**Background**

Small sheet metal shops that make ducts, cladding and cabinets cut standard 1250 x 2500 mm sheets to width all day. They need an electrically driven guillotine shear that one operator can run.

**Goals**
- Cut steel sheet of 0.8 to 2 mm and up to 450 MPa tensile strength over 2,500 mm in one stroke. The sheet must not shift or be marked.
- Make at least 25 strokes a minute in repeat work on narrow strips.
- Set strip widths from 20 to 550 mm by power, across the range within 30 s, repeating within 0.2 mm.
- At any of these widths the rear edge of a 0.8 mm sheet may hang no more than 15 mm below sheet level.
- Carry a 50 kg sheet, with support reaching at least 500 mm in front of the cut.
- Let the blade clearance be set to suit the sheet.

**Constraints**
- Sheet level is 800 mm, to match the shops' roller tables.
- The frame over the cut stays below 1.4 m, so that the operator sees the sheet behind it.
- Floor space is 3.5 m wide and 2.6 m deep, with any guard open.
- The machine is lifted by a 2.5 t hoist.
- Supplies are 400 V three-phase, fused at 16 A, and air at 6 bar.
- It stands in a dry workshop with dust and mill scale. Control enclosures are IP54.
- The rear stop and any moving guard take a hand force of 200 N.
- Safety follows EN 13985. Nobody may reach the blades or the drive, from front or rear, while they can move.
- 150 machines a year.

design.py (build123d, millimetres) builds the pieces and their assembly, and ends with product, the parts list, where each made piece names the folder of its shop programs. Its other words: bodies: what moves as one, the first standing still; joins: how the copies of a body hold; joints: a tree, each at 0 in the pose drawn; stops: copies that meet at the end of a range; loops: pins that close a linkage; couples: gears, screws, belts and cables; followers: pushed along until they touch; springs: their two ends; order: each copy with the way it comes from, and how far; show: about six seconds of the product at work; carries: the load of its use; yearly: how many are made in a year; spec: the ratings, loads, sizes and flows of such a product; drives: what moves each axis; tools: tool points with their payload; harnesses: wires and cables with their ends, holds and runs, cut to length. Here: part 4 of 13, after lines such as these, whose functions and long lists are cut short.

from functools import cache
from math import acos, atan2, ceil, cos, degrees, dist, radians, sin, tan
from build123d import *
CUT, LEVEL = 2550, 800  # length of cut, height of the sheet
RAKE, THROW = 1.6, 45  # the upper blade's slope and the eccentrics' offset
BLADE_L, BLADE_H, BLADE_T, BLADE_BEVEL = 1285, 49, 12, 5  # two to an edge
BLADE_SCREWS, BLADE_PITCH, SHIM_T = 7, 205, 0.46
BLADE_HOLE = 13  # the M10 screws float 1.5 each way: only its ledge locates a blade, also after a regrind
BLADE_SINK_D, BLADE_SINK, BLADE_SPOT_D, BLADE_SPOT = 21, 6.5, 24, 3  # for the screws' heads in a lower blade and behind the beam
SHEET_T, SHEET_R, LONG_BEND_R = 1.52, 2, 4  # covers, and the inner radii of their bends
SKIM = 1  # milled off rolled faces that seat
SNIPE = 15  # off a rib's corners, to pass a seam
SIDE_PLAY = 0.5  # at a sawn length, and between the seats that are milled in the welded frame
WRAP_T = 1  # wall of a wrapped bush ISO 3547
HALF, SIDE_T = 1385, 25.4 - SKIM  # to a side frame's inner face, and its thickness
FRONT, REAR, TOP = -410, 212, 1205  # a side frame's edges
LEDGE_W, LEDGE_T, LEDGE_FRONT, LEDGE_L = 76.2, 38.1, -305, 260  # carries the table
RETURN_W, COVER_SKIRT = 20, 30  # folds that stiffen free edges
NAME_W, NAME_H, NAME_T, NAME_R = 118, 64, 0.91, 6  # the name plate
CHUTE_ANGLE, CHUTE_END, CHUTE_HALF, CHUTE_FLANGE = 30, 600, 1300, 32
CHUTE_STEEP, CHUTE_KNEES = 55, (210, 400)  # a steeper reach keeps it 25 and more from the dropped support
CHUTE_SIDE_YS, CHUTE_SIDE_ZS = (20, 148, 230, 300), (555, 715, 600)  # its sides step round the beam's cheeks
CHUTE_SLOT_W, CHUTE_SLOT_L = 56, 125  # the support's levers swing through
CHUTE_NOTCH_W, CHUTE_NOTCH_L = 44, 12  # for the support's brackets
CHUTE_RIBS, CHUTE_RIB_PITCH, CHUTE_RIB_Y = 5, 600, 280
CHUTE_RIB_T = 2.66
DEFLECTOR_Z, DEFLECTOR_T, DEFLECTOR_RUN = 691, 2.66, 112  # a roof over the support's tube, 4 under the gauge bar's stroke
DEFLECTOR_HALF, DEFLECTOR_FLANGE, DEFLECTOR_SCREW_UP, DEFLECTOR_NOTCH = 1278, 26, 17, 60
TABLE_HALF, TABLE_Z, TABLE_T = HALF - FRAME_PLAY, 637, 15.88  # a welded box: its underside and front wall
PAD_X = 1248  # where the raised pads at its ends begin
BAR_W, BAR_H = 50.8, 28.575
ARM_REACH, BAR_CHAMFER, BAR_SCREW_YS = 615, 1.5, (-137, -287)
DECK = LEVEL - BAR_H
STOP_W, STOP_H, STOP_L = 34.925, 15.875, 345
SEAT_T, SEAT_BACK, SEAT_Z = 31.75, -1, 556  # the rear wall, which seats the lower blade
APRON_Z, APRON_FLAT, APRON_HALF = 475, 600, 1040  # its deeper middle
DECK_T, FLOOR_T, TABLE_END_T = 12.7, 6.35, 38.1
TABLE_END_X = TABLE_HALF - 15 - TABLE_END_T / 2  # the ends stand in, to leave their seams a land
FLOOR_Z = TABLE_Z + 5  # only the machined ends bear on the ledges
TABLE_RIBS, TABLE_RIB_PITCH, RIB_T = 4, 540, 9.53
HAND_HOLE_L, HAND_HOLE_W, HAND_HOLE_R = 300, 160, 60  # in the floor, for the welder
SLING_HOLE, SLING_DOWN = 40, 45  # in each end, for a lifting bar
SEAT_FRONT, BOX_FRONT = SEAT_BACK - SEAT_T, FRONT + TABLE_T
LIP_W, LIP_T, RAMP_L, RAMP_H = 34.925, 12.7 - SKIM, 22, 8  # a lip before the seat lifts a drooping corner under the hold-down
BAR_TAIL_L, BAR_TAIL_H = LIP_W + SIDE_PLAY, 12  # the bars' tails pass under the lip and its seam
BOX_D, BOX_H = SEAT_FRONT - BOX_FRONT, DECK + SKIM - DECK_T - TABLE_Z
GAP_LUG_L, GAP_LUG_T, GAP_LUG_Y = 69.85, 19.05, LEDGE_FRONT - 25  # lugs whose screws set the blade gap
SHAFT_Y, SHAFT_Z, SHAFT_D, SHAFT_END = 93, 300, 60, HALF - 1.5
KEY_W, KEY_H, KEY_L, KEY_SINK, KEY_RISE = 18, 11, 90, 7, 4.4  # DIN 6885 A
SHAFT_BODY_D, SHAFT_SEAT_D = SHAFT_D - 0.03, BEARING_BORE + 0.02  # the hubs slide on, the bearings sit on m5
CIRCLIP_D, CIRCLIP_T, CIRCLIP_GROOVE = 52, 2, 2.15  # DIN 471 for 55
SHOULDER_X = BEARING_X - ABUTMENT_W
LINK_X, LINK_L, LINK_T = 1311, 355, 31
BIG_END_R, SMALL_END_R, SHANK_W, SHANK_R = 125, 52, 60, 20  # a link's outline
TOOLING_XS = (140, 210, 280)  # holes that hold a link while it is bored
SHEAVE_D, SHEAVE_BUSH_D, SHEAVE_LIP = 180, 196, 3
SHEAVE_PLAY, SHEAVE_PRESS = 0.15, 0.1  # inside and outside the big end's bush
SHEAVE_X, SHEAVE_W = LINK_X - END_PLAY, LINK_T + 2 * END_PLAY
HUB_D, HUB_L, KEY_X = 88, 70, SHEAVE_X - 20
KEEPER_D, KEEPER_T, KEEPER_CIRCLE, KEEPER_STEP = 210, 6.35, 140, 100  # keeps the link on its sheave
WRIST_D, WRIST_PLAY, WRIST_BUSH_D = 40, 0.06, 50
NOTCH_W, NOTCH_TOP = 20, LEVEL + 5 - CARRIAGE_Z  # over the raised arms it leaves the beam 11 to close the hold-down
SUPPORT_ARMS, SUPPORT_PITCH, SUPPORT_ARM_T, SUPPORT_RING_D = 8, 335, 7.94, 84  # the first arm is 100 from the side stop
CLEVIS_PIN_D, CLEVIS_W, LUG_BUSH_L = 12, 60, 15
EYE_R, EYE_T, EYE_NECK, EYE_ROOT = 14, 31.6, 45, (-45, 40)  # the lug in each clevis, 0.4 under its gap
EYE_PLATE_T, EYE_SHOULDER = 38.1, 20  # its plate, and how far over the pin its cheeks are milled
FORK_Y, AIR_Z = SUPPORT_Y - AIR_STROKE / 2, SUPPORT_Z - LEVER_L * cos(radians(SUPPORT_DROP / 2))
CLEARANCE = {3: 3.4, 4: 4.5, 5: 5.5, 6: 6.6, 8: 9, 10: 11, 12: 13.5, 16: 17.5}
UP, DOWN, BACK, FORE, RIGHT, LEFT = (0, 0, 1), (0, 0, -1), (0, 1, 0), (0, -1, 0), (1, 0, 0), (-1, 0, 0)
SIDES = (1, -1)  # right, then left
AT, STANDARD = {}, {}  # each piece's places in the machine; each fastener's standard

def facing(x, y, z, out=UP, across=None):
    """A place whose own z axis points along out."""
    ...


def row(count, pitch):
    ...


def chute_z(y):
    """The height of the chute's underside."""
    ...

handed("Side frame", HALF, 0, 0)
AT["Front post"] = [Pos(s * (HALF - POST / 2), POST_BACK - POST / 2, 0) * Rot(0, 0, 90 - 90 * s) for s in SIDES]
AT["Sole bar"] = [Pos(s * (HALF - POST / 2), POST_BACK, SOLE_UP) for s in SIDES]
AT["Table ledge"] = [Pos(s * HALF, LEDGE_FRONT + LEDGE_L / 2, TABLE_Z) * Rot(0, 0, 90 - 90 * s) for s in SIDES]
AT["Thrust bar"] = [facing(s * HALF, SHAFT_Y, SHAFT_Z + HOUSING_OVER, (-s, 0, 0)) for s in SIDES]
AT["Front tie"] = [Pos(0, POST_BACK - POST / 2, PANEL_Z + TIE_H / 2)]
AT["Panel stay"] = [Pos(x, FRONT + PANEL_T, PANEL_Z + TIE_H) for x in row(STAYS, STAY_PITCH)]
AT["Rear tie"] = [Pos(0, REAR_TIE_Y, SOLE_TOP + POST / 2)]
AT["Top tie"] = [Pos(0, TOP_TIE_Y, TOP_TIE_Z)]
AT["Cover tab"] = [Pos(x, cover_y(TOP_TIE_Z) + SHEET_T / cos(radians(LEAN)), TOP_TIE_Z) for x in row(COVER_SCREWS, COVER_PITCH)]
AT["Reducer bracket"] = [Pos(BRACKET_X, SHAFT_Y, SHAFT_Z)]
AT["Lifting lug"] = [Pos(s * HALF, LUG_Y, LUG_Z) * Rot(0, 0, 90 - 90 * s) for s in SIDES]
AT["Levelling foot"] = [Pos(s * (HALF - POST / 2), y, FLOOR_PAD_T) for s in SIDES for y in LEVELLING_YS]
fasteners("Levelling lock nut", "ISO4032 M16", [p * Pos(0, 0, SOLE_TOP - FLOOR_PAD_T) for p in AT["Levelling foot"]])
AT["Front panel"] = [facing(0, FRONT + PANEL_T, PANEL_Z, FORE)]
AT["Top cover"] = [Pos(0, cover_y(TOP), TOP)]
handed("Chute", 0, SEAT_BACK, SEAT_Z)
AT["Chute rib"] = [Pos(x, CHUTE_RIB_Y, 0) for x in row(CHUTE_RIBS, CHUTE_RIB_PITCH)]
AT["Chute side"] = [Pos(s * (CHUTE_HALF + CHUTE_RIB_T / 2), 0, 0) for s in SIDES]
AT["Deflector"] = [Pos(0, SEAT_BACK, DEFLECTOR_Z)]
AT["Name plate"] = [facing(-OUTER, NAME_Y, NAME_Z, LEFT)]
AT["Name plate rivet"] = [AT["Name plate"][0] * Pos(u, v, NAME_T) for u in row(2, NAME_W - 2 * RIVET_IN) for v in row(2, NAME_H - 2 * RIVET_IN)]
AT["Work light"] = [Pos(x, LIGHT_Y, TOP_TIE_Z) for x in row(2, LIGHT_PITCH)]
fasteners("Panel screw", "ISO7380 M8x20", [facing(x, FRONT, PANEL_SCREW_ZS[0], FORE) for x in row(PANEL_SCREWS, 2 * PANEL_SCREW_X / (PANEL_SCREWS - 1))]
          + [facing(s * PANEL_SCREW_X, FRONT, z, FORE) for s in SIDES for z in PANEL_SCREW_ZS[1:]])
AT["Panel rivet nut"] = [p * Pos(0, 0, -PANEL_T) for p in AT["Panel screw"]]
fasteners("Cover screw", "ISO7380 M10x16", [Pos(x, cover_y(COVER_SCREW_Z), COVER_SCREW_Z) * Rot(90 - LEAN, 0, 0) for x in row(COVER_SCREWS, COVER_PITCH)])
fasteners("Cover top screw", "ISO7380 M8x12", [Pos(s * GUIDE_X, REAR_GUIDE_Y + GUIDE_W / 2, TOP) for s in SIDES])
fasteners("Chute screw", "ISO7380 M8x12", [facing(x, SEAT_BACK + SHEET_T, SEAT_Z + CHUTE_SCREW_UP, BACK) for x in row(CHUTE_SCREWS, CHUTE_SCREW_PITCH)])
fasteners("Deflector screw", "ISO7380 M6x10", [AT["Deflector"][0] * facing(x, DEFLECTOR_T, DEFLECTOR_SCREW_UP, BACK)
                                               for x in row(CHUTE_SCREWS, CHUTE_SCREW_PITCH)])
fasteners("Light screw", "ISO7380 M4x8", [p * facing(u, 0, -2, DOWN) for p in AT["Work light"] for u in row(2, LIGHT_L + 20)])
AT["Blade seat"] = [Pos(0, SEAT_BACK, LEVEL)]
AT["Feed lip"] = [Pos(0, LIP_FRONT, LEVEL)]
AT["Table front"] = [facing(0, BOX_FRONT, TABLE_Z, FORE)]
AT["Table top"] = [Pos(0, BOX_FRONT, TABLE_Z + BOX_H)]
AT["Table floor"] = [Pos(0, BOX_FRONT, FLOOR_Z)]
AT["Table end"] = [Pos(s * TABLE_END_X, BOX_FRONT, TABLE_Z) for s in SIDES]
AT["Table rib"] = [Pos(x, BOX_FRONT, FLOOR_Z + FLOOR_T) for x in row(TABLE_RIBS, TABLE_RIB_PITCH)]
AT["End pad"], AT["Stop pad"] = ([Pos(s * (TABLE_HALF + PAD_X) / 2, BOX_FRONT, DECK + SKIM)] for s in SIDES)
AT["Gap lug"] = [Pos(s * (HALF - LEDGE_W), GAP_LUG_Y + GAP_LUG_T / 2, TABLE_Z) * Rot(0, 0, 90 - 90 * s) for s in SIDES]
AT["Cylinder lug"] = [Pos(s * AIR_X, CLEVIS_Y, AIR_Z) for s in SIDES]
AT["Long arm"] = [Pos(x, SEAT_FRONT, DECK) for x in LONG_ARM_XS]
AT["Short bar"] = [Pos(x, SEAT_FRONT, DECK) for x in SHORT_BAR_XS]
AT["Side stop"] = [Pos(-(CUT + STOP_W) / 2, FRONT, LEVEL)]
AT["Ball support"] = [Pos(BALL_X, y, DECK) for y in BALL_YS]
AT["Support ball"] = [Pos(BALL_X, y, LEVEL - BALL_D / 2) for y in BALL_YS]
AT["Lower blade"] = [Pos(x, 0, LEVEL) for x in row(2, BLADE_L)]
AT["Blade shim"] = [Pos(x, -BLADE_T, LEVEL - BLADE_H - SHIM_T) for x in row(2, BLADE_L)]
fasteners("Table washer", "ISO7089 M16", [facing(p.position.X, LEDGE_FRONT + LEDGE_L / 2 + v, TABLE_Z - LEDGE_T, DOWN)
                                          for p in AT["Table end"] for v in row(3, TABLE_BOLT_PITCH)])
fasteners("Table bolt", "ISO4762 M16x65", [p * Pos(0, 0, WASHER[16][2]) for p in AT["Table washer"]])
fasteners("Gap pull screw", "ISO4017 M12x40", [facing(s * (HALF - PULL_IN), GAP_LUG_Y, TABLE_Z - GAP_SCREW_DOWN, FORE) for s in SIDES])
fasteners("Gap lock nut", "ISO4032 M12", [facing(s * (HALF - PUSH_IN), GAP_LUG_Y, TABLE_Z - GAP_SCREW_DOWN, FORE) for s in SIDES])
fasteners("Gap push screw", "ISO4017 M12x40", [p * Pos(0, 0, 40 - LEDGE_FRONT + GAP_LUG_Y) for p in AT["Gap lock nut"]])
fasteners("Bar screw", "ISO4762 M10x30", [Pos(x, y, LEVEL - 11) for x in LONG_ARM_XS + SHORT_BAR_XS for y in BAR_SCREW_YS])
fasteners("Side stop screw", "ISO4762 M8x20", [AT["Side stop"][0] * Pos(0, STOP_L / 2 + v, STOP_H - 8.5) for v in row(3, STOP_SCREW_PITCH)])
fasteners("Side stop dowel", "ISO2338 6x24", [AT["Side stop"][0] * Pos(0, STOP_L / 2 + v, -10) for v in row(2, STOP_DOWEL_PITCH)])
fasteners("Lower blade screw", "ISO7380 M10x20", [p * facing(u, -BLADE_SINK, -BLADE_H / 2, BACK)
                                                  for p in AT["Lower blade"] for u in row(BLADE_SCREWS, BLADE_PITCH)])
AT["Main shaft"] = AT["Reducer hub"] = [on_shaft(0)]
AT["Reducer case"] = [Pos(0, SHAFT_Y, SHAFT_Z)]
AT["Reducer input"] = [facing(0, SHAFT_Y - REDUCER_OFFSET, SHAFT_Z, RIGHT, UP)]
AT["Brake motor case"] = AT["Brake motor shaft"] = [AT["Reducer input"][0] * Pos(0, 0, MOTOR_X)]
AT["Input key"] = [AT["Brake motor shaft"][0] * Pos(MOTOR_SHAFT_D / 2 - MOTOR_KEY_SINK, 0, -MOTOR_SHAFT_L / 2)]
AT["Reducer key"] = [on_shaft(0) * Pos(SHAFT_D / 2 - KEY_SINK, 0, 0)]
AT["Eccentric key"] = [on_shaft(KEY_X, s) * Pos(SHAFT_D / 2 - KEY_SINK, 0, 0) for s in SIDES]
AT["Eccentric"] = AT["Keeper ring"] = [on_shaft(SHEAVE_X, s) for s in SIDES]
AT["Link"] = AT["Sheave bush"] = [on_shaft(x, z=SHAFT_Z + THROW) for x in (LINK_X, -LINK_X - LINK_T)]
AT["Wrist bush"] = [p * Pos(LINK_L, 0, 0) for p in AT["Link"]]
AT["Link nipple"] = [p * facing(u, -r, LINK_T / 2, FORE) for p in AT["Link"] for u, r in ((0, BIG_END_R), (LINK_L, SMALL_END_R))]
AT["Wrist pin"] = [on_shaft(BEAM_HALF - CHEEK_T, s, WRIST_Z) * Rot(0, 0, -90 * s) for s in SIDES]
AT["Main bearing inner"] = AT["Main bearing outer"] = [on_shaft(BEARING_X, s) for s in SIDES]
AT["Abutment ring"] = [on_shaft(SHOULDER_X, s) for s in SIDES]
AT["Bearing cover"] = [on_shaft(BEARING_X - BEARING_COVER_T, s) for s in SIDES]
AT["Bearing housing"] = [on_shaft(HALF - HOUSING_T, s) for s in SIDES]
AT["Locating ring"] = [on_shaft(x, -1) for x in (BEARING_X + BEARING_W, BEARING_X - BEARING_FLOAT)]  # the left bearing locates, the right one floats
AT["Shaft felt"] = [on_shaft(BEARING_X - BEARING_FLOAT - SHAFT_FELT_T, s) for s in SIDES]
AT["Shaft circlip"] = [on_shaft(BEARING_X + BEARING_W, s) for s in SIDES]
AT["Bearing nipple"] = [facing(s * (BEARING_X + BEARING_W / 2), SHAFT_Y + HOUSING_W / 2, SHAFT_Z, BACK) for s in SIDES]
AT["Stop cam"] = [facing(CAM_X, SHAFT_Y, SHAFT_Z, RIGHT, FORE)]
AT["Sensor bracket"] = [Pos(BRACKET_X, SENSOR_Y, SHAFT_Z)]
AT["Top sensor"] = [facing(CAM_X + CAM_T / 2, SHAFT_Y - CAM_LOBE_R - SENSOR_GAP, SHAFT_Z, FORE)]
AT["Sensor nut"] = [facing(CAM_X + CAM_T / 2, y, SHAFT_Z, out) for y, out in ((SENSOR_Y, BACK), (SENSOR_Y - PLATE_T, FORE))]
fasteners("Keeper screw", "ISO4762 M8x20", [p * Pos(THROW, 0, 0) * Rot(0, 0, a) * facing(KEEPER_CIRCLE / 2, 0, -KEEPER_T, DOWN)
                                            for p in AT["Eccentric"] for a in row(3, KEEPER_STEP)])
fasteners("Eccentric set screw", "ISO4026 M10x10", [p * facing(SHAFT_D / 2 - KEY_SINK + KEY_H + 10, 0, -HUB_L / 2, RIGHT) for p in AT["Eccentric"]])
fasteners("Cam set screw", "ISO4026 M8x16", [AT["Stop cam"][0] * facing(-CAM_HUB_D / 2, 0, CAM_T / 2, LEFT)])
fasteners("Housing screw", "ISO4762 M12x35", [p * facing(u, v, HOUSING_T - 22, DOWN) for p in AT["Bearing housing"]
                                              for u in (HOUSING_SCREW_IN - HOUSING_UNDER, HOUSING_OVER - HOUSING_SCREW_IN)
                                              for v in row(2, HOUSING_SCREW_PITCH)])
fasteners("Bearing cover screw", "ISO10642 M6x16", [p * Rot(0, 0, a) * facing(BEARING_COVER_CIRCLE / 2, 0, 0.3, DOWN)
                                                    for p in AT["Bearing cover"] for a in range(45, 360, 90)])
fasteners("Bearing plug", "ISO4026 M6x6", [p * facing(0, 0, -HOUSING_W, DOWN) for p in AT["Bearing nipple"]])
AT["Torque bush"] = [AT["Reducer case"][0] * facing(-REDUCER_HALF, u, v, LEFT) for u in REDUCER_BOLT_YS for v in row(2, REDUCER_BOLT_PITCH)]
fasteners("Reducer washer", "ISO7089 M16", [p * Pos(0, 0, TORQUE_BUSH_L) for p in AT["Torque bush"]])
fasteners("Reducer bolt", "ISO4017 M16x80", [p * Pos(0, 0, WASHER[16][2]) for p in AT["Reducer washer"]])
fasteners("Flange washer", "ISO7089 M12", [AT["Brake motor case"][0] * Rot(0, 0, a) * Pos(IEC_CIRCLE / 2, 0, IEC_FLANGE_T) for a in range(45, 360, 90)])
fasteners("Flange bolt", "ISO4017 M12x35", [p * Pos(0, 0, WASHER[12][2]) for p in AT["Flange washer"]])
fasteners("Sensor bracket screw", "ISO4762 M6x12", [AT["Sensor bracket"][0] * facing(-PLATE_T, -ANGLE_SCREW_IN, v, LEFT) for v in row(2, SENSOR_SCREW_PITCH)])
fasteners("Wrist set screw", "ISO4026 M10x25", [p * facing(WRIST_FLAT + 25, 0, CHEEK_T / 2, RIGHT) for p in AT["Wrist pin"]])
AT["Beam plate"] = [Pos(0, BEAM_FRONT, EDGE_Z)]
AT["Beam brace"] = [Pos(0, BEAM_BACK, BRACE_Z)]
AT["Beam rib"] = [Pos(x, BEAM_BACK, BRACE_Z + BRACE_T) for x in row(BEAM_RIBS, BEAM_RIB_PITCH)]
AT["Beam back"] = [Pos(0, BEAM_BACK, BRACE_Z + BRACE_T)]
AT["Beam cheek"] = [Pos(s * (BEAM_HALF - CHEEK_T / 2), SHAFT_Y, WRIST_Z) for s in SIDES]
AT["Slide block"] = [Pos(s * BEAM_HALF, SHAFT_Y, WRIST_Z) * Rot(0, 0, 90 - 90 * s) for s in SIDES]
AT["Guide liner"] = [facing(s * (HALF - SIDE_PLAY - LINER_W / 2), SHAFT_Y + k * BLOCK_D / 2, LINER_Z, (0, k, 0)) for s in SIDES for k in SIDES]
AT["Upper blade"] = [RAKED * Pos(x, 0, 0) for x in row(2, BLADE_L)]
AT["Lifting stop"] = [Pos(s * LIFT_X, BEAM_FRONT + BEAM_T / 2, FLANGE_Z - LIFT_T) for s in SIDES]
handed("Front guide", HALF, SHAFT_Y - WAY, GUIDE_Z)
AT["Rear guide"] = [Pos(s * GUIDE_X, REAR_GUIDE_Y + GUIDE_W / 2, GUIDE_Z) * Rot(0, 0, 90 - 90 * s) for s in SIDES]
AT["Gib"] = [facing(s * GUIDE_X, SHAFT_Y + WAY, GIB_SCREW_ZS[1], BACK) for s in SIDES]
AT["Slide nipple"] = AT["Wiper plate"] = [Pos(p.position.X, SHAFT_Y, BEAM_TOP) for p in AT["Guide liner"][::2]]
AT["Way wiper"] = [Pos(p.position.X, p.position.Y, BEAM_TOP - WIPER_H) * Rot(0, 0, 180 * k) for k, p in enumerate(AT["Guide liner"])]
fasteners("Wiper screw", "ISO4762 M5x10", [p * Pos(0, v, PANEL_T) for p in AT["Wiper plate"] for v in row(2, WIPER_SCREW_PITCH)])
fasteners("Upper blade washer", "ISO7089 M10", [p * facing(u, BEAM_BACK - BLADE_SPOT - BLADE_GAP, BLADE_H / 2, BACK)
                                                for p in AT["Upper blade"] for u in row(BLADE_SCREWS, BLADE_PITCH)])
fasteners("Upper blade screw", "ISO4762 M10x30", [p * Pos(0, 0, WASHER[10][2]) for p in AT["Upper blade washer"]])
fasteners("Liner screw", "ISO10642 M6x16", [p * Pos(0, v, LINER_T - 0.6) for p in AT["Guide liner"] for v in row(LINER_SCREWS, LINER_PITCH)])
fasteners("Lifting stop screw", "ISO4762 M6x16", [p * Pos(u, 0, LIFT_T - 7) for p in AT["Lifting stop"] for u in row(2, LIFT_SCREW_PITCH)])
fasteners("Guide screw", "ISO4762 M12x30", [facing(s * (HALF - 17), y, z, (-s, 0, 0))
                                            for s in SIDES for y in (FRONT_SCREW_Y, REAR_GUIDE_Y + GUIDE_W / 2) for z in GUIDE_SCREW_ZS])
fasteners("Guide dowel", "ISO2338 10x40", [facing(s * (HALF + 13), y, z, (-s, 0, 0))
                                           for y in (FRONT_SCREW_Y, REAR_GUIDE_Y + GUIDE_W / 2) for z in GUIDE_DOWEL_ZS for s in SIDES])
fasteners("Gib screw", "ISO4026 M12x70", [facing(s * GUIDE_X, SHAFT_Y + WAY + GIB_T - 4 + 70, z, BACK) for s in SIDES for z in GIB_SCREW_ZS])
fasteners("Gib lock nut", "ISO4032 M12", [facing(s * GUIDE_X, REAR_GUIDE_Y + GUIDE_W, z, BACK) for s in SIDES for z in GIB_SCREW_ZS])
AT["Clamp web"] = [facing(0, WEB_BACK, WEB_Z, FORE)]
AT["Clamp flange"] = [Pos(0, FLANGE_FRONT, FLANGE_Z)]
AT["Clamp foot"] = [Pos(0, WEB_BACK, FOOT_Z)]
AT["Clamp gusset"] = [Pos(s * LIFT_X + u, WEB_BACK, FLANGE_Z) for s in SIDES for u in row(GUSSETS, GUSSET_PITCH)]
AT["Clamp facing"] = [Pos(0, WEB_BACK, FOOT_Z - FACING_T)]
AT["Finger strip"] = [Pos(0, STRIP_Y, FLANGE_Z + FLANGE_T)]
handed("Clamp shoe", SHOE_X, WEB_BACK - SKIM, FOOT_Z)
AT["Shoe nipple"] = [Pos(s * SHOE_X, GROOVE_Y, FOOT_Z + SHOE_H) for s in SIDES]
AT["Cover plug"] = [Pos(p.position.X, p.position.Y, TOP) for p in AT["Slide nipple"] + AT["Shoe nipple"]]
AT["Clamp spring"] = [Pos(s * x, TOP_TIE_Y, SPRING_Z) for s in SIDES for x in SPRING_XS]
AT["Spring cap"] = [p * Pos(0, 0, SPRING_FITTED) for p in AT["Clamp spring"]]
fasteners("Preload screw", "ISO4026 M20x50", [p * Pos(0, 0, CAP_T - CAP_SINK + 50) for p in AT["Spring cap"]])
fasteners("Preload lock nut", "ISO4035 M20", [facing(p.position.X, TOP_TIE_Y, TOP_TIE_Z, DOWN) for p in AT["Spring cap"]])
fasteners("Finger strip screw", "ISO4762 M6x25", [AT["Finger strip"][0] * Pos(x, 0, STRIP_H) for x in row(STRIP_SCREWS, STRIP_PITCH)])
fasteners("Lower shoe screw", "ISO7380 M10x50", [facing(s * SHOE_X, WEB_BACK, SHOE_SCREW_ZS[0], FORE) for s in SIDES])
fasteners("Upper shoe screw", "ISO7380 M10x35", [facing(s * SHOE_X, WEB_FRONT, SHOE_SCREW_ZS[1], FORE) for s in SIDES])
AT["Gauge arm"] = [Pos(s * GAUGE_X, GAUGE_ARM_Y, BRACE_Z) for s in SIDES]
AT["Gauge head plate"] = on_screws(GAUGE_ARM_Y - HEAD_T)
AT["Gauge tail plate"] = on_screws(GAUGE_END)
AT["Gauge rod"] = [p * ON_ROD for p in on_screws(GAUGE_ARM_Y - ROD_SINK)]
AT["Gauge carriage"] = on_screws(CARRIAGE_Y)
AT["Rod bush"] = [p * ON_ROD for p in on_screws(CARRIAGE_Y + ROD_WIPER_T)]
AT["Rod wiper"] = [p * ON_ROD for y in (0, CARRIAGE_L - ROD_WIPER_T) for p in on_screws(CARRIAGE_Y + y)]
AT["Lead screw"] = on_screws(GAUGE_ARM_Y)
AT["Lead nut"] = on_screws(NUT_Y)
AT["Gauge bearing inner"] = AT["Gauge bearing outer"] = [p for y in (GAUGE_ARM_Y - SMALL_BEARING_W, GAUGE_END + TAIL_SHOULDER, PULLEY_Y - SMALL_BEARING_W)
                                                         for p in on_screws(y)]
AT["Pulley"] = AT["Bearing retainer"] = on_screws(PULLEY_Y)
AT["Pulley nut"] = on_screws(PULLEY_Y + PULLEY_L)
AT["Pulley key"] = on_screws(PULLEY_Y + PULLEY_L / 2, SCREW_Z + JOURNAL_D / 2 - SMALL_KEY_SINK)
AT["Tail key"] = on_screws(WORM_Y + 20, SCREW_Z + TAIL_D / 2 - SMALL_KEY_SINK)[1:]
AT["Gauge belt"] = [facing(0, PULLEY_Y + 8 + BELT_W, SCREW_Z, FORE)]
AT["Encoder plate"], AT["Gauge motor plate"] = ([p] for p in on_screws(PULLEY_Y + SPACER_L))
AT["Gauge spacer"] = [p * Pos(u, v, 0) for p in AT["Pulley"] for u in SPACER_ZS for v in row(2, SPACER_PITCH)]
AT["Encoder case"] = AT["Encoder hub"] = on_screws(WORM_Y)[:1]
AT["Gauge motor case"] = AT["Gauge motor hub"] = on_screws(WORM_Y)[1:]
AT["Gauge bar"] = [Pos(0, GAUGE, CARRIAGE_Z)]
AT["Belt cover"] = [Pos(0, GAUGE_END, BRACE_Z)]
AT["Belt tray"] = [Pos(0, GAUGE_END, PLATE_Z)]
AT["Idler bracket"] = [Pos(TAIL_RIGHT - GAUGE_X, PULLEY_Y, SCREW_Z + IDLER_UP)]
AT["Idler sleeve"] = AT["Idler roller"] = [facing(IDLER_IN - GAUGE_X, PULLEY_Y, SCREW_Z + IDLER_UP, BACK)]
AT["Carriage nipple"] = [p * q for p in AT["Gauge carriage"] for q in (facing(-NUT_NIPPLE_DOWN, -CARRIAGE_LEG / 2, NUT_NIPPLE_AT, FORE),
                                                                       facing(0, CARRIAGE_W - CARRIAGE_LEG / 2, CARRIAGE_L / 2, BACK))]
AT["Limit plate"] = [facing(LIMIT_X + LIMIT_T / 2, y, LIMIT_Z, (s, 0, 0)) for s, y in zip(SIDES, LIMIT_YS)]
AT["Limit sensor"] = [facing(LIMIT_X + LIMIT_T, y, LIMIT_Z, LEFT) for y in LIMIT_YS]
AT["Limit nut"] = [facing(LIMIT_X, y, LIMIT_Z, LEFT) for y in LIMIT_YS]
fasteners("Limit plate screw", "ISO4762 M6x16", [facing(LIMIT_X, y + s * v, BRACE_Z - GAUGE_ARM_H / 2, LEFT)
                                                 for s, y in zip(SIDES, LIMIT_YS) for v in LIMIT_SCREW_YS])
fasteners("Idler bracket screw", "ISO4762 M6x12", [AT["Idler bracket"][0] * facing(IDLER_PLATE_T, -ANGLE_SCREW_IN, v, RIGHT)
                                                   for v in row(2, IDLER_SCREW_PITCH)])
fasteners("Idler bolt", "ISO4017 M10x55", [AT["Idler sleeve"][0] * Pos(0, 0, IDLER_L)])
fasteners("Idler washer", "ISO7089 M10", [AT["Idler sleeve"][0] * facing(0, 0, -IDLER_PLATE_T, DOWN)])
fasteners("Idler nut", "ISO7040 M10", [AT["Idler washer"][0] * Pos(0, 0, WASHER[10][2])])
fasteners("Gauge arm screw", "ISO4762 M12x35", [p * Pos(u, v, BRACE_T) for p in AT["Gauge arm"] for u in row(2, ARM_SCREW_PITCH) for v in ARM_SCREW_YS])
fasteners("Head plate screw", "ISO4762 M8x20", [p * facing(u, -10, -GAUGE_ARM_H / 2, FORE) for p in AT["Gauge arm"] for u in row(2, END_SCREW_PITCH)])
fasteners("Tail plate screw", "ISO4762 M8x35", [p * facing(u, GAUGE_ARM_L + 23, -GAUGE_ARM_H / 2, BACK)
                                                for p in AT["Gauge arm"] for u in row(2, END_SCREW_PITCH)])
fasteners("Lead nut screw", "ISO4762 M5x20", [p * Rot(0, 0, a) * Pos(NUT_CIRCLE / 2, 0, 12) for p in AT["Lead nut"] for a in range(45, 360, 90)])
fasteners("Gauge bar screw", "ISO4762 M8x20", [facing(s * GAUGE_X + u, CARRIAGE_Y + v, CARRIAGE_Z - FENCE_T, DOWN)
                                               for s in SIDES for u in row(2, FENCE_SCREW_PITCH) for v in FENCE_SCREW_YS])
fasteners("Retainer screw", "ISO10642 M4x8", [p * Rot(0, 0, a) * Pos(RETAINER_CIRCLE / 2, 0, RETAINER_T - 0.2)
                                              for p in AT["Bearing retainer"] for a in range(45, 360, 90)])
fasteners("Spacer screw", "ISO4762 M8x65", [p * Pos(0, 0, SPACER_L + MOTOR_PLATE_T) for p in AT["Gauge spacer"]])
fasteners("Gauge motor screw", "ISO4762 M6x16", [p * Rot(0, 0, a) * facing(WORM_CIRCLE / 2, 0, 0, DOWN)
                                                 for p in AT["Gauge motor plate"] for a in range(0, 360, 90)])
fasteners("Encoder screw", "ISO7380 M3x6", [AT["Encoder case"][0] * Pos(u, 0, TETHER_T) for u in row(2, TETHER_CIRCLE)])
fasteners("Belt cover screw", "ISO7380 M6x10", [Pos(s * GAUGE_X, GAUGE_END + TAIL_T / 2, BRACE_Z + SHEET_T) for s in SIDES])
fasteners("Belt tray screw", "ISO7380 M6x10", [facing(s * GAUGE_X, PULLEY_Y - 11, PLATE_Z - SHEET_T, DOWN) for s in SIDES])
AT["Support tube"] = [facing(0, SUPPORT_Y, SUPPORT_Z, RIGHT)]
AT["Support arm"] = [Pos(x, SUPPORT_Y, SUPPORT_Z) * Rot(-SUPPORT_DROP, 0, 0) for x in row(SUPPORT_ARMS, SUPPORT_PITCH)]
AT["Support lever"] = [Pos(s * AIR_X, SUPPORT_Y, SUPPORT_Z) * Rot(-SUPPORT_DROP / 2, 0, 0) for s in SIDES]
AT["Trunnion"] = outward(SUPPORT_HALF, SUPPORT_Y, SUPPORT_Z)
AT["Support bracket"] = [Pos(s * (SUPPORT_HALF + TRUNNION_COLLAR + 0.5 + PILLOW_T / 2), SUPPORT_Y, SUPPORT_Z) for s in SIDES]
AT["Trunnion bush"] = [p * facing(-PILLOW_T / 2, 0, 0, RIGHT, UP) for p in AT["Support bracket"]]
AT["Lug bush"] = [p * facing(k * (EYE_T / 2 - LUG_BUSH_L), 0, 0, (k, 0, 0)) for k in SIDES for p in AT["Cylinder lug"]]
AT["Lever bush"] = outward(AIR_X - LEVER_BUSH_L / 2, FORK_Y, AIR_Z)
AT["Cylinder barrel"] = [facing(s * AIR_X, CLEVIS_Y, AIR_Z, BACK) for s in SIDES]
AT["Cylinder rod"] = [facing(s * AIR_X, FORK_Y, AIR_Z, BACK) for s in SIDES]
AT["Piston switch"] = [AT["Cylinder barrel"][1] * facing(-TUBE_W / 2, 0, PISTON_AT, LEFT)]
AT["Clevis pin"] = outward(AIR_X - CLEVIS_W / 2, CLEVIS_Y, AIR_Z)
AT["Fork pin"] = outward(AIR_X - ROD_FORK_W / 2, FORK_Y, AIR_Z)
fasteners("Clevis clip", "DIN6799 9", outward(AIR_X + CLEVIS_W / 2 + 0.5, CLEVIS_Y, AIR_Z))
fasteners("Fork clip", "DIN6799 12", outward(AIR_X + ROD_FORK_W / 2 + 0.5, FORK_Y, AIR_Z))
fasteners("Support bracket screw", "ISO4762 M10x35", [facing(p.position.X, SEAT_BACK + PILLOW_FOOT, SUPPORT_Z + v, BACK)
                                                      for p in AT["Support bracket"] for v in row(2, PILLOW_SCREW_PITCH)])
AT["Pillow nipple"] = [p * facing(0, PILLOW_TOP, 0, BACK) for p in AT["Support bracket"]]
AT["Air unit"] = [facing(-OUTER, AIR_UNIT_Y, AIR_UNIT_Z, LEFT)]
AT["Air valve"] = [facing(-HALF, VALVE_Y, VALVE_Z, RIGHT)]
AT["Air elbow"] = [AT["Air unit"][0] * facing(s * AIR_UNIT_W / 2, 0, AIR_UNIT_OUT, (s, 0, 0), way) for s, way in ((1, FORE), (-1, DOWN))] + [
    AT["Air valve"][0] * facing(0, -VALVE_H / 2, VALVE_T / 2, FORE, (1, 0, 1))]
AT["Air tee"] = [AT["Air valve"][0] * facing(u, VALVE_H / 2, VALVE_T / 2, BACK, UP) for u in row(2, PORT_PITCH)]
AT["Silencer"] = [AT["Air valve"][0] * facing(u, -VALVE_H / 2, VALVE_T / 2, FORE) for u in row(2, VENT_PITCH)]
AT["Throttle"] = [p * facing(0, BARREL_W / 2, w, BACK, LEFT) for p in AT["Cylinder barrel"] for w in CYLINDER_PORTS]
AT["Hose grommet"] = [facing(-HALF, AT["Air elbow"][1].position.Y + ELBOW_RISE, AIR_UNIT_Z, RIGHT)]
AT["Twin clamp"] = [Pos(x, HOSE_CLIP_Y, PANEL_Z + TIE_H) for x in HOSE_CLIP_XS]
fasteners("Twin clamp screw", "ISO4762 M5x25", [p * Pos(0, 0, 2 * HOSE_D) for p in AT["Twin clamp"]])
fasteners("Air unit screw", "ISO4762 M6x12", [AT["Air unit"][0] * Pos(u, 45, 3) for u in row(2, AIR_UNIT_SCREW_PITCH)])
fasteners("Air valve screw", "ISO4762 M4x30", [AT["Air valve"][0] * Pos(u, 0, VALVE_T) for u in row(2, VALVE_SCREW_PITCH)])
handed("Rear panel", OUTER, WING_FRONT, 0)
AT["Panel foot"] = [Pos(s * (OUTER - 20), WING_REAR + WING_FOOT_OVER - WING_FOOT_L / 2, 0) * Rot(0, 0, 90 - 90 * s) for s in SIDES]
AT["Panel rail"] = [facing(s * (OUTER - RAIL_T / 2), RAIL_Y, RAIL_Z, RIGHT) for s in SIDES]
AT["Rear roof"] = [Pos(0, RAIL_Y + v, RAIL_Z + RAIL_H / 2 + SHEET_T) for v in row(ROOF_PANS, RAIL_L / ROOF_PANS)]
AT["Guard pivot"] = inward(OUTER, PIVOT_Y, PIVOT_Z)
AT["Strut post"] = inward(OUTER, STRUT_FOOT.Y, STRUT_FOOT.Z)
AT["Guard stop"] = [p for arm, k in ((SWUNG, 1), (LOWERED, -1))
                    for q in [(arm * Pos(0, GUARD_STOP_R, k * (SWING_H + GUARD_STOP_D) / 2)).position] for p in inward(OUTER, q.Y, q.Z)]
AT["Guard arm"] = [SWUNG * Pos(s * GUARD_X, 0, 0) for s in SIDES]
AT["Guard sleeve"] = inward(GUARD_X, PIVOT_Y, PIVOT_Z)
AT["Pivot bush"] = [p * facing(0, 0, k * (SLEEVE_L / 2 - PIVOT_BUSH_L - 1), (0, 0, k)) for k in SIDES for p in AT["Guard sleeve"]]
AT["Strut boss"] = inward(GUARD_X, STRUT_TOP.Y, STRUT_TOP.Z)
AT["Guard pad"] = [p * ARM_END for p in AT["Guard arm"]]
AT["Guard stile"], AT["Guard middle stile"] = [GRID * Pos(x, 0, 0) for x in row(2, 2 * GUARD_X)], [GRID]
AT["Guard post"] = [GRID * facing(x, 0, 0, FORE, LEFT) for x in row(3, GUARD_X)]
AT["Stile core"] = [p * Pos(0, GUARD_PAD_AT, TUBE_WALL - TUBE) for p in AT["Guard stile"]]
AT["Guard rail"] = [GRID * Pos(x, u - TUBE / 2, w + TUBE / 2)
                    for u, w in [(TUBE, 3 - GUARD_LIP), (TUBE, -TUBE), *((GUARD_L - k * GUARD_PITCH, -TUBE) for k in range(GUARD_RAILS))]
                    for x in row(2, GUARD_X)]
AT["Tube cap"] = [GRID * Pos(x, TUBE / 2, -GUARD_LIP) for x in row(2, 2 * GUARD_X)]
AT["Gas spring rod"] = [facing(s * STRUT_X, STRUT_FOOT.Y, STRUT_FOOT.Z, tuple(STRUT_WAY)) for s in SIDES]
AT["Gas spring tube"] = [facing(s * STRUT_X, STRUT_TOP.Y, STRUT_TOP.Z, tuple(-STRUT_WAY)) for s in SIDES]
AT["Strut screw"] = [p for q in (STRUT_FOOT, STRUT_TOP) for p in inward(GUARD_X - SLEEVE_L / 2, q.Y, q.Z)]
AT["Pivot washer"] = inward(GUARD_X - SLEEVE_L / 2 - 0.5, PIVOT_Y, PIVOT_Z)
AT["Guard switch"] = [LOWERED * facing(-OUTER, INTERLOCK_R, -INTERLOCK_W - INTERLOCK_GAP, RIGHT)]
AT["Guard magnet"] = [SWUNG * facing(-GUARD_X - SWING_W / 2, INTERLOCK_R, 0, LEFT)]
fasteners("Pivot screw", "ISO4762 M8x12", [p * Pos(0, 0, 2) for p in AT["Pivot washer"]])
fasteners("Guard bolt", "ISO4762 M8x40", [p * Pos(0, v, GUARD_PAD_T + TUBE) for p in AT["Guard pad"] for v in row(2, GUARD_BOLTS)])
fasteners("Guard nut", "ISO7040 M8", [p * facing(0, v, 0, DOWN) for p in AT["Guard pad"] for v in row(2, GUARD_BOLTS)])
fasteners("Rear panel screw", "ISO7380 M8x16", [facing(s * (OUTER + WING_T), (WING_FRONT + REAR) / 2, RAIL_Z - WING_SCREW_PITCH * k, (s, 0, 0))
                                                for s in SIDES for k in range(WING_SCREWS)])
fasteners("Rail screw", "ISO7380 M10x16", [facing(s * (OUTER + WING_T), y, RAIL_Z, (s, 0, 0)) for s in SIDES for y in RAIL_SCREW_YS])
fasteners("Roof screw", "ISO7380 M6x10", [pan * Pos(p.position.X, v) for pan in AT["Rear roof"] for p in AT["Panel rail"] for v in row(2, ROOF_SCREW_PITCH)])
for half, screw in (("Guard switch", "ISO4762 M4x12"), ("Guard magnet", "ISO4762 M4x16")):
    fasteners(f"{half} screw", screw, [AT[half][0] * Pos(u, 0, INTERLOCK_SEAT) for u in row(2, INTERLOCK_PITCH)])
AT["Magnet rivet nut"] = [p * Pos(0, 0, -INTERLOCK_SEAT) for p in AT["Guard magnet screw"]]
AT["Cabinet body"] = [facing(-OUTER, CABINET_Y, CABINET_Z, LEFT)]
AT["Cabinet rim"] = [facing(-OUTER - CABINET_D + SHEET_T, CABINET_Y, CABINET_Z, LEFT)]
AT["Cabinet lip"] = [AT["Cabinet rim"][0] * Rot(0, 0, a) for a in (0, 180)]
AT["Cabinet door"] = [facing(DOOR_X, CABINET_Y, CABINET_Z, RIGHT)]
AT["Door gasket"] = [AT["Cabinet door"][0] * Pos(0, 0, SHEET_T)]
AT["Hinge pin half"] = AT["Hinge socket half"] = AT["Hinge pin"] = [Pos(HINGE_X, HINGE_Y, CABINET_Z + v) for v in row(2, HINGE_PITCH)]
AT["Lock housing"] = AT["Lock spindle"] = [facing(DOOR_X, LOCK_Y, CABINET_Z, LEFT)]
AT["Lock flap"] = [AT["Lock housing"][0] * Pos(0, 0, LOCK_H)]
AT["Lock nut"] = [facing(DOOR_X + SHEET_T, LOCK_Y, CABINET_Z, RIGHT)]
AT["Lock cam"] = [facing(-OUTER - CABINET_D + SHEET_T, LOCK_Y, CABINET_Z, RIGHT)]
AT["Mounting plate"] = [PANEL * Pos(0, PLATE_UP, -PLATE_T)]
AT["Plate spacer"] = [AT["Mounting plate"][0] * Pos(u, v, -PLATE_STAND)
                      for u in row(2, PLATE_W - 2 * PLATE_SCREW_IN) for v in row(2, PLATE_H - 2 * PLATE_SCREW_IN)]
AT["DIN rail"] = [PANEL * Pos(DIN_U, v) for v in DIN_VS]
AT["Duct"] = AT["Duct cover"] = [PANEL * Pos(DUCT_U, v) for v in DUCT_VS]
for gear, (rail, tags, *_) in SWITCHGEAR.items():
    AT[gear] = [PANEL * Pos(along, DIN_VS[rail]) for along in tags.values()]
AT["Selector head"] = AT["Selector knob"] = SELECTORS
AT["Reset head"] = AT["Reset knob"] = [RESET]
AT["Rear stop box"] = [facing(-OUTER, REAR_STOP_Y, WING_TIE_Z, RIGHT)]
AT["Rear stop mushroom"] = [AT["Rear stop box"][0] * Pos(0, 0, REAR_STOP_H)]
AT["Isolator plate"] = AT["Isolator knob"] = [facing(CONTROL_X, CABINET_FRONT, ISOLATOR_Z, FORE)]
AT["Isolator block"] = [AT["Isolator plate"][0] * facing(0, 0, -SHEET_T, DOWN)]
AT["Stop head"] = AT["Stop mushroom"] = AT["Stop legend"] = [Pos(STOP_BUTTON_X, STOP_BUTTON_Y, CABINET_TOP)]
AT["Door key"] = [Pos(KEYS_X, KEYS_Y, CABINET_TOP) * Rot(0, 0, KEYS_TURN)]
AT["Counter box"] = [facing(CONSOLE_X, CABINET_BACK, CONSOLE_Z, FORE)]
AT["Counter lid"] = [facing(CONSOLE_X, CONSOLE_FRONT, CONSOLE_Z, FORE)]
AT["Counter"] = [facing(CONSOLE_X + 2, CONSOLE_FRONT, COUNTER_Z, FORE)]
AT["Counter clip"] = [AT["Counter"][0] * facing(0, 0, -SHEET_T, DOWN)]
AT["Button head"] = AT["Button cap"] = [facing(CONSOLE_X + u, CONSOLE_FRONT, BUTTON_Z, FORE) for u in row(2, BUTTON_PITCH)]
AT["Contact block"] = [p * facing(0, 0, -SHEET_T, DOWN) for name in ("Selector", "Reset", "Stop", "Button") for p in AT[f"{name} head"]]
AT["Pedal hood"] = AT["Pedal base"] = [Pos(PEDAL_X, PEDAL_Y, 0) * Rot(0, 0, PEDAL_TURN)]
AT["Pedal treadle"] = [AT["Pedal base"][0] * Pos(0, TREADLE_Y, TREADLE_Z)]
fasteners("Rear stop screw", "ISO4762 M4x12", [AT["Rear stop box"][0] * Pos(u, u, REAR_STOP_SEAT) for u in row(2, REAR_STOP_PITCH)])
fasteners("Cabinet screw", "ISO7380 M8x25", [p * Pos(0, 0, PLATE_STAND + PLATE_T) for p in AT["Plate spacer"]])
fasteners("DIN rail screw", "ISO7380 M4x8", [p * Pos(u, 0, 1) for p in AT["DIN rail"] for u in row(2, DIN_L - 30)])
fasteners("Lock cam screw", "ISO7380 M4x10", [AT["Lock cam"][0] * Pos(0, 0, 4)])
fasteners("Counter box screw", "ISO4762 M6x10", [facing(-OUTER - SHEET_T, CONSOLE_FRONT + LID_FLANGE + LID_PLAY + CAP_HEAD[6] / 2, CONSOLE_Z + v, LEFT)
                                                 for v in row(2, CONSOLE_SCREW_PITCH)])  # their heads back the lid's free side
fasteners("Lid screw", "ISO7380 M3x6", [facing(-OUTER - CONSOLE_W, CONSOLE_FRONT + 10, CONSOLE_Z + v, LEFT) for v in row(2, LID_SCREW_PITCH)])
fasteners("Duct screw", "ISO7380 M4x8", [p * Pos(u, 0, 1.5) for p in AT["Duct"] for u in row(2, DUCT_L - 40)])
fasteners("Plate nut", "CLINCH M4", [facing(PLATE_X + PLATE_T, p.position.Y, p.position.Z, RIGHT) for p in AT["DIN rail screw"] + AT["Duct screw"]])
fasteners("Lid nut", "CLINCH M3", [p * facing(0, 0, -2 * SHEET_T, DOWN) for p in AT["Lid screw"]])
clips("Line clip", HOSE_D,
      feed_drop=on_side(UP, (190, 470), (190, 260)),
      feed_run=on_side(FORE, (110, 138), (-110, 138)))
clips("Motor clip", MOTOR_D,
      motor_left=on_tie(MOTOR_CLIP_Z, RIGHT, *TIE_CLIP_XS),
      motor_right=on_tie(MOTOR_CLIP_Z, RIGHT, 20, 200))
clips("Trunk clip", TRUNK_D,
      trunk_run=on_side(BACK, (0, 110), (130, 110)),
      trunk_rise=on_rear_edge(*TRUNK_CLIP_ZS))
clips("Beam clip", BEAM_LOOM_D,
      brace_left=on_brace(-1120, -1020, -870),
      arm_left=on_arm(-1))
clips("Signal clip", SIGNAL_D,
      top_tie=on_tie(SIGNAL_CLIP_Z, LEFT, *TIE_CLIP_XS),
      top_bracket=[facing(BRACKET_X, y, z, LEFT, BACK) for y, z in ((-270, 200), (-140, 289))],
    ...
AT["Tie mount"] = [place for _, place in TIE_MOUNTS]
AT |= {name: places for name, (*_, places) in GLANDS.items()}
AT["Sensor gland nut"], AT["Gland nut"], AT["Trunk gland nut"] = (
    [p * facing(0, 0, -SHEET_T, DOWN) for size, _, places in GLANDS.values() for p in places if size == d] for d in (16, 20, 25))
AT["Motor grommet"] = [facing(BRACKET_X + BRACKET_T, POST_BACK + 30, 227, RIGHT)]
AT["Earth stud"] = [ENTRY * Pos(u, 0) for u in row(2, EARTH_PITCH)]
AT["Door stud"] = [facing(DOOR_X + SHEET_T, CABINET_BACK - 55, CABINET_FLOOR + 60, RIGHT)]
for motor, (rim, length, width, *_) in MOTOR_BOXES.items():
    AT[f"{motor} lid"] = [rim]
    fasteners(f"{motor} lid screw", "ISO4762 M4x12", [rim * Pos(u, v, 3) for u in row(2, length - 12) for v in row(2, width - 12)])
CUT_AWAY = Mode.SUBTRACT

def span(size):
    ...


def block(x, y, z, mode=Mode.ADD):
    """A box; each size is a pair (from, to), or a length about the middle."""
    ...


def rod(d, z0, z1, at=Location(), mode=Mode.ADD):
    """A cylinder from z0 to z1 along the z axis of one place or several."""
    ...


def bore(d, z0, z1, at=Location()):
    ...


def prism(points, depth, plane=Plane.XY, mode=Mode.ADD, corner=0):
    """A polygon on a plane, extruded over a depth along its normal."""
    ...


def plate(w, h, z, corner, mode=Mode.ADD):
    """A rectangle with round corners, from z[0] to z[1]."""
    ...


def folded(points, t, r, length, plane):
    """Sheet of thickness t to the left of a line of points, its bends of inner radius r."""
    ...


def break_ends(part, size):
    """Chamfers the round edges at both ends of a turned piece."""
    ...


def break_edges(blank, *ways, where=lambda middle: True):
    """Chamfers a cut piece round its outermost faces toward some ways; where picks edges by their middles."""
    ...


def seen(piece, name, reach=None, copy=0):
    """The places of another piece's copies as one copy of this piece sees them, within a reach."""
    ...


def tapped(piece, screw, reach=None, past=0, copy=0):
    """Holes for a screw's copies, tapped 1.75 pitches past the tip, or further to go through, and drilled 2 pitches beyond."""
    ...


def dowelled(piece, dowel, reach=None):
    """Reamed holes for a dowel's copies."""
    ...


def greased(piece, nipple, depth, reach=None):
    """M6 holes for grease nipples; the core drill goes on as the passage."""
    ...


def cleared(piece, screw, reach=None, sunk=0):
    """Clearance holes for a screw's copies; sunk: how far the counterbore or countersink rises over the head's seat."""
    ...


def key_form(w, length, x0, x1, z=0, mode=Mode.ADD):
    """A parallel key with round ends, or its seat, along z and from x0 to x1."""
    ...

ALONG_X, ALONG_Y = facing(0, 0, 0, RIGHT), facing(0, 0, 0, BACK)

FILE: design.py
def make_chute_right():
    """Half of the chute; both halves are welded to the middle rib."""
    run, slopes = CHUTE_END - SEAT_BACK, [(y - SEAT_BACK, chute_z(y) - SEAT_Z) for y in (SEAT_BACK, *CHUTE_KNEES, CHUTE_END)]
    with BuildPart() as part:
        folded([(0, CHUTE_FLANGE), *slopes, (run, -SEAT_Z), (run + RETURN_W, -SEAT_Z)], SHEET_T, LONG_BEND_R, (0, CHUTE_HALF), Plane.YZ)
        for name, w, length in (("Support lever", CHUTE_SLOT_W, CHUTE_SLOT_L), ("Support bracket", CHUTE_NOTCH_W, CHUTE_NOTCH_L)):
            with Locations([Pos(p.position.X, 0) * Rot(-CHUTE_ANGLE, 0, 0) for p in AT[name]]):
                block(w, (-CHUTE_FLANGE, length), 3 * CHUTE_FLANGE, CUT_AWAY)
        cleared("Chute right", "Chute screw")
    return part.part


def make_chute_left():
    with BuildPart() as part:
        add(make_chute_right().mirror(Plane.YZ))
    return part.part


def make_deflector():
    """Leads narrow strips over the support's tube to the chute; the arms rise through its notches."""
    with BuildPart() as part:
        folded([(0, DEFLECTOR_FLANGE), (0, 0), (DEFLECTOR_RUN, -DEFLECTOR_RUN * tan(radians(CHUTE_ANGLE)))], DEFLECTOR_T, LONG_BEND_R, 2 * DEFLECTOR_HALF, Plane.YZ)
        with Locations([Pos(x, 0) * Rot(-CHUTE_ANGLE, 0, 0) for x in row(SUPPORT_ARMS, SUPPORT_PITCH)]):
            block(NOTCH_W, (DEFLECTOR_NOTCH, 2 * DEFLECTOR_RUN), DEFLECTOR_FLANGE, CUT_AWAY)
        cleared("Deflector", "Deflector screw")
    return part.part


def make_chute_rib():
    """Stands on the floor and carries the chute where the offcuts land."""
    top = [(y - CHUTE_RIB_Y, chute_z(y)) for y in (CHUTE_END, CHUTE_KNEES[1], CHUTE_RIB_Y)]
    with BuildPart() as part:
        with BuildSketch(Plane.YZ) as outline:
            Polygon((0, 0), (CHUTE_END - CHUTE_RIB_Y, 0), *top, align=None)
            front, _, rear = outline.vertices().group_by(Axis.X)
            chamfer(front + rear, 8)
        extrude(amount=CHUTE_RIB_T / 2, both=True)
    return part.part


def make_chute_side():
    """Keeps offcuts from the link and its eccentric."""
    (front, step, shoulder, back), (low, high, tail) = CHUTE_SIDE_YS, CHUTE_SIDE_ZS
    with BuildPart() as part:
        prism([*((y, chute_z(y) - 5) for y in (front, CHUTE_KNEES[0], back)), (back, tail), (shoulder, high), (step, high), (step, low), (front, low)],
              CHUTE_RIB_T, Plane.YZ, corner=3)
    return part.part


def make_name_plate():
    with BuildPart() as part:
        plate(NAME_W, NAME_H, (0, NAME_T), NAME_R)
        bore(3.5, -NAME_T, 0, seen("Name plate", "Name plate rivet"))
    return part.part


# ---------------------------------------------------------------- Table
def make_blade_seat():
    """The table's rear wall; between the cylinders it deepens into an apron that carries the cut."""
    foot, low = SEAT_Z - LEVEL, APRON_Z - LEVEL
    with BuildPart() as part:
        block(2 * TABLE_HALF, (-SEAT_T, 0), (foot, 0))
        prism([(-APRON_HALF, foot), (-APRON_FLAT, low), (APRON_FLAT, low), (APRON_HALF, foot)], (0, SEAT_T), Plane.XZ)
        block(2 * TABLE_HALF, (-BLADE_T - SEAT_BACK, 0), (-BLADE_H - SHIM_T, 0), CUT_AWAY)
        tapped("Blade seat", "Lower blade screw", past=10)
        for screw in ("Chute screw", "Deflector screw", "Support bracket screw"):
            tapped("Blade seat", screw)
    return part.part


def make_feed_lip():
    with BuildPart() as part:
        prism([(0, -LIP_T), (LIP_W, -LIP_T), (LIP_W, 0), (RAMP_L, 0), (0, -RAMP_H)], 2 * (PAD_X - SIDE_PLAY), Plane.YZ)
    return part.part


def table_front_blank():
    with BuildPart() as part:
        block(2 * TABLE_HALF, (0, LEVEL - TABLE_Z), (0, TABLE_T))
        block(2 * PAD_X, (DECK - TABLE_Z, LEVEL - TABLE_Z), (0, TABLE_T), CUT_AWAY)
    return part.part


def make_table_front():
    return break_edges(table_front_blank(), UP)


def make_table_top():
    with BuildPart() as part:
        block(2 * TABLE_HALF, (0, BOX_D), (0, DECK_T))
        block(2 * PAD_X, (0, BOX_D), (DECK_T - SKIM, DECK_T), CUT_AWAY)
        bore(10, -BAR_H - DECK_T, 0, seen("Table top", "Bar screw") + seen("Table top", "Ball support"))
    return part.part


def make_table_floor():
    with BuildPart() as part:
        block(2 * TABLE_END_X - TABLE_END_T, (0, BOX_D), (0, FLOOR_T))
        with BuildSketch():
            with Locations([(x, BOX_D / 2) for x in row(TABLE_RIBS - 1, TABLE_RIB_PITCH)]):
                RectangleRounded(HAND_HOLE_L, HAND_HOLE_W, HAND_HOLE_R)
        extrude(amount=FLOOR_T, mode=CUT_AWAY)
    return part.part


def make_table_end():
    with BuildPart() as part:
        block(TABLE_END_T, (0, BOX_D), (0, BOX_H))
        tapped("Table end", "Table bolt", BOX_D)
        bore(SLING_HOLE, -TABLE_END_T, TABLE_END_T, facing(0, BOX_D / 2, BOX_H - SLING_DOWN, RIGHT))
    return part.part


def make_table_rib():
    h = TABLE_Z + BOX_H - FLOOR_Z - FLOOR_T
    with BuildPart() as part:
        prism([(0, 0), (BOX_D, 0), (BOX_D, h - SNIPE), (BOX_D - SNIPE, h), (SNIPE, h), (0, h - SNIPE)], RIB_T, Plane.YZ)
    return part.part


def make_end_pad():
    with BuildPart() as part:
        block(TABLE_HALF - PAD_X, (0, BOX_D), (0, BAR_H - SKIM))
    return part.part


def make_stop_pad():
    with BuildPart() as part:
        add(make_end_pad())
        tapped("Stop pad", "Side stop screw")
        dowelled("Stop pad", "Side stop dowel")
    return part.part


def make_gap_lug():
    with BuildPart() as part:
        block((0, GAP_LUG_L), GAP_LUG_T, (-LEDGE_T, 0))
        cleared("Gap lug", "Gap pull screw", 100)
        tapped("Gap lug", "Gap push screw", 100)
    return part.part


def lug_blank():
    top, (front, back) = FLOOR_Z - AIR_Z, EYE_ROOT
    with BuildPart() as part:
        prism([(-EYE_R, 0), (EYE_R, 0), (EYE_R, EYE_NECK), (back, top), (front, top), (-EYE_R, EYE_NECK)], EYE_PLATE_T, Plane.YZ)
        rod(2 * EYE_R, *span(EYE_PLATE_T), ALONG_X)
    return part.part


def make_cylinder_lug():
    """Its eye is the ISO 15552 eye for bore 50, with a pin of 12."""
    with BuildPart() as part:
        add(lug_blank())
        for s in SIDES:
            block((s * EYE_T / 2, s * EYE_PLATE_T), 2 * EYE_SHOULDER, 2 * EYE_SHOULDER, CUT_AWAY)
        bore(CLEVIS_PIN_D + 2 * WRAP_T, -EYE_T, EYE_T, ALONG_X)
    return part.part


def sheet_bar(name, reach):
    with BuildPart() as part:
        block(BAR_W, (-reach - SEAT_FRONT, -SIDE_PLAY), (0, BAR_H))
        chamfer(part.faces().sort_by(Axis.Z)[-1].edges().sort_by(Axis.Y)[:3], BAR_CHAMFER)
        block(BAR_W, (-BAR_TAIL_L, 0), (BAR_TAIL_H, BAR_H), CUT_AWAY)
        cleared(name, "Bar screw", -FRONT, sunk=12)
    return part.part


def make_long_arm():
    return sheet_bar("Long arm", ARM_REACH)


def make_short_bar():
    return sheet_bar("Short bar", -FRONT)


def make_side_stop():
    with BuildPart() as part:
        block(STOP_W, (0, STOP_L), (0, STOP_H))
        cleared("Side stop", "Side stop screw", sunk=9)
        dowelled("Side stop", "Side stop dowel")
    return part.part


def make_lower_blade():
    screws = seen("Lower blade", "Lower blade screw", BLADE_L / 2)
    with BuildPart() as part:
        block(BLADE_L, (-BLADE_T, 0), (-BLADE_H, 0))
        bore(BLADE_HOLE, -BLADE_T, 0, screws)
        bore(BLADE_SINK_D, 0, BLADE_SINK, screws)
    return part.part


def make_blade_shim():
    with BuildPart() as part:
        block(BLADE_L, (0, BLADE_T + SEAT_BACK), (0, SHIM_T))
    return part.part


# ---------------------------------------------------------------- Drive
def make_main_shaft():
    groove = ring(CIRCLIP_D, SHAFT_D, CIRCLIP_GROOVE)
    with BuildPart() as part:
        rod(SHAFT_BODY_D, -SHOULDER_X, SHOULDER_X)
        break_ends(part, 0.5)
        rod(SHAFT_SEAT_D, -SHAFT_END, SHAFT_END)  # m5 seats for 22211
        break_ends(part, 1)
        with Locations(seen("Main shaft", "Shaft circlip")):
            add(groove, mode=CUT_AWAY)
        key_form(KEY_W, 2 * KEY_L, SHAFT_D / 2 - KEY_SINK, SHAFT_D, mode=CUT_AWAY)
        for place in seen("Main shaft", "Eccentric key"):
            key_form(KEY_W, KEY_L, SHAFT_D / 2 - KEY_SINK, SHAFT_D, place.position.Z, CUT_AWAY)
    return part.part


def keyed_bore(z0, z1):
    """Bore 60 H7 with a DIN 6885 keyway."""
    bore(SHAFT_D, z0, z1)
    block((0, SHAFT_D / 2 + KEY_RISE), KEY_W, (z0, z1), CUT_AWAY)


def sheave(at=Location()):
    """The eccentric's rim with its lip."""
    with BuildPart() as part:
        rod(SHEAVE_D - SHEAVE_PLAY, 0, SHEAVE_W, at)
        rod(SHEAVE_BUSH_D - 2, SHEAVE_W, SHEAVE_W + SHEAVE_LIP, at)
        chamfer(part.edges().sort_by(Axis.Z)[-1], 0.8)
    return part.part


def make_eccentric():
    with BuildPart() as part:
        add(sheave(Pos(THROW, 0)))
        rod(HUB_D, -HUB_L, 0)
        bore(SHAFT_D, -HUB_L, SHEAVE_W + SHEAVE_LIP)
        chamfer(part.edges().group_by(Axis.Z)[0], 1)
        keyed_bore(-HUB_L, SHEAVE_W + SHEAVE_LIP)
        tapped("Eccentric", "Keeper screw", SHEAVE_D)
        bore(10, -12, 2, seen("Eccentric", "Eccentric set screw", SHEAVE_D))
    return part.part


def make_keeper_ring():
    with BuildPart() as part:
        rod(KEEPER_D, -KEEPER_T, 0, Pos(THROW, 0))
        bore(HUB_D + 2, -KEEPER_T, 0)
        cleared("Keeper ring", "Keeper screw", SHEAVE_D)
    return part.part


def make_link():
    with BuildPart() as part:
        with BuildSketch() as outline:
            Circle(BIG_END_R)
            with Locations((LINK_L, 0)):
                Circle(SMALL_END_R)
            Rectangle(LINK_L, SHANK_W, align=(Align.MIN, Align.CENTER))
            fillet([v for v in outline.vertices() if abs(abs(v.Y) - SHANK_W / 2) < 0.01], SHANK_R)
        extrude(amount=LINK_T)
        bore(SHEAVE_BUSH_D, 0, LINK_T)
        bore(WRIST_BUSH_D, 0, LINK_T, Pos(LINK_L, 0))
        bore(CLEARANCE[6], 0, LINK_T, [Pos(x, 0) for x in TOOLING_XS])
        greased("Link", "Link nipple", 30, HALF)
    return part.part


def bush(inside, outside, length):
    with BuildPart() as part:
        rod(outside, 0, length)
        bore(inside, 0, length)
        break_ends(part, 0.8)
    return part.part
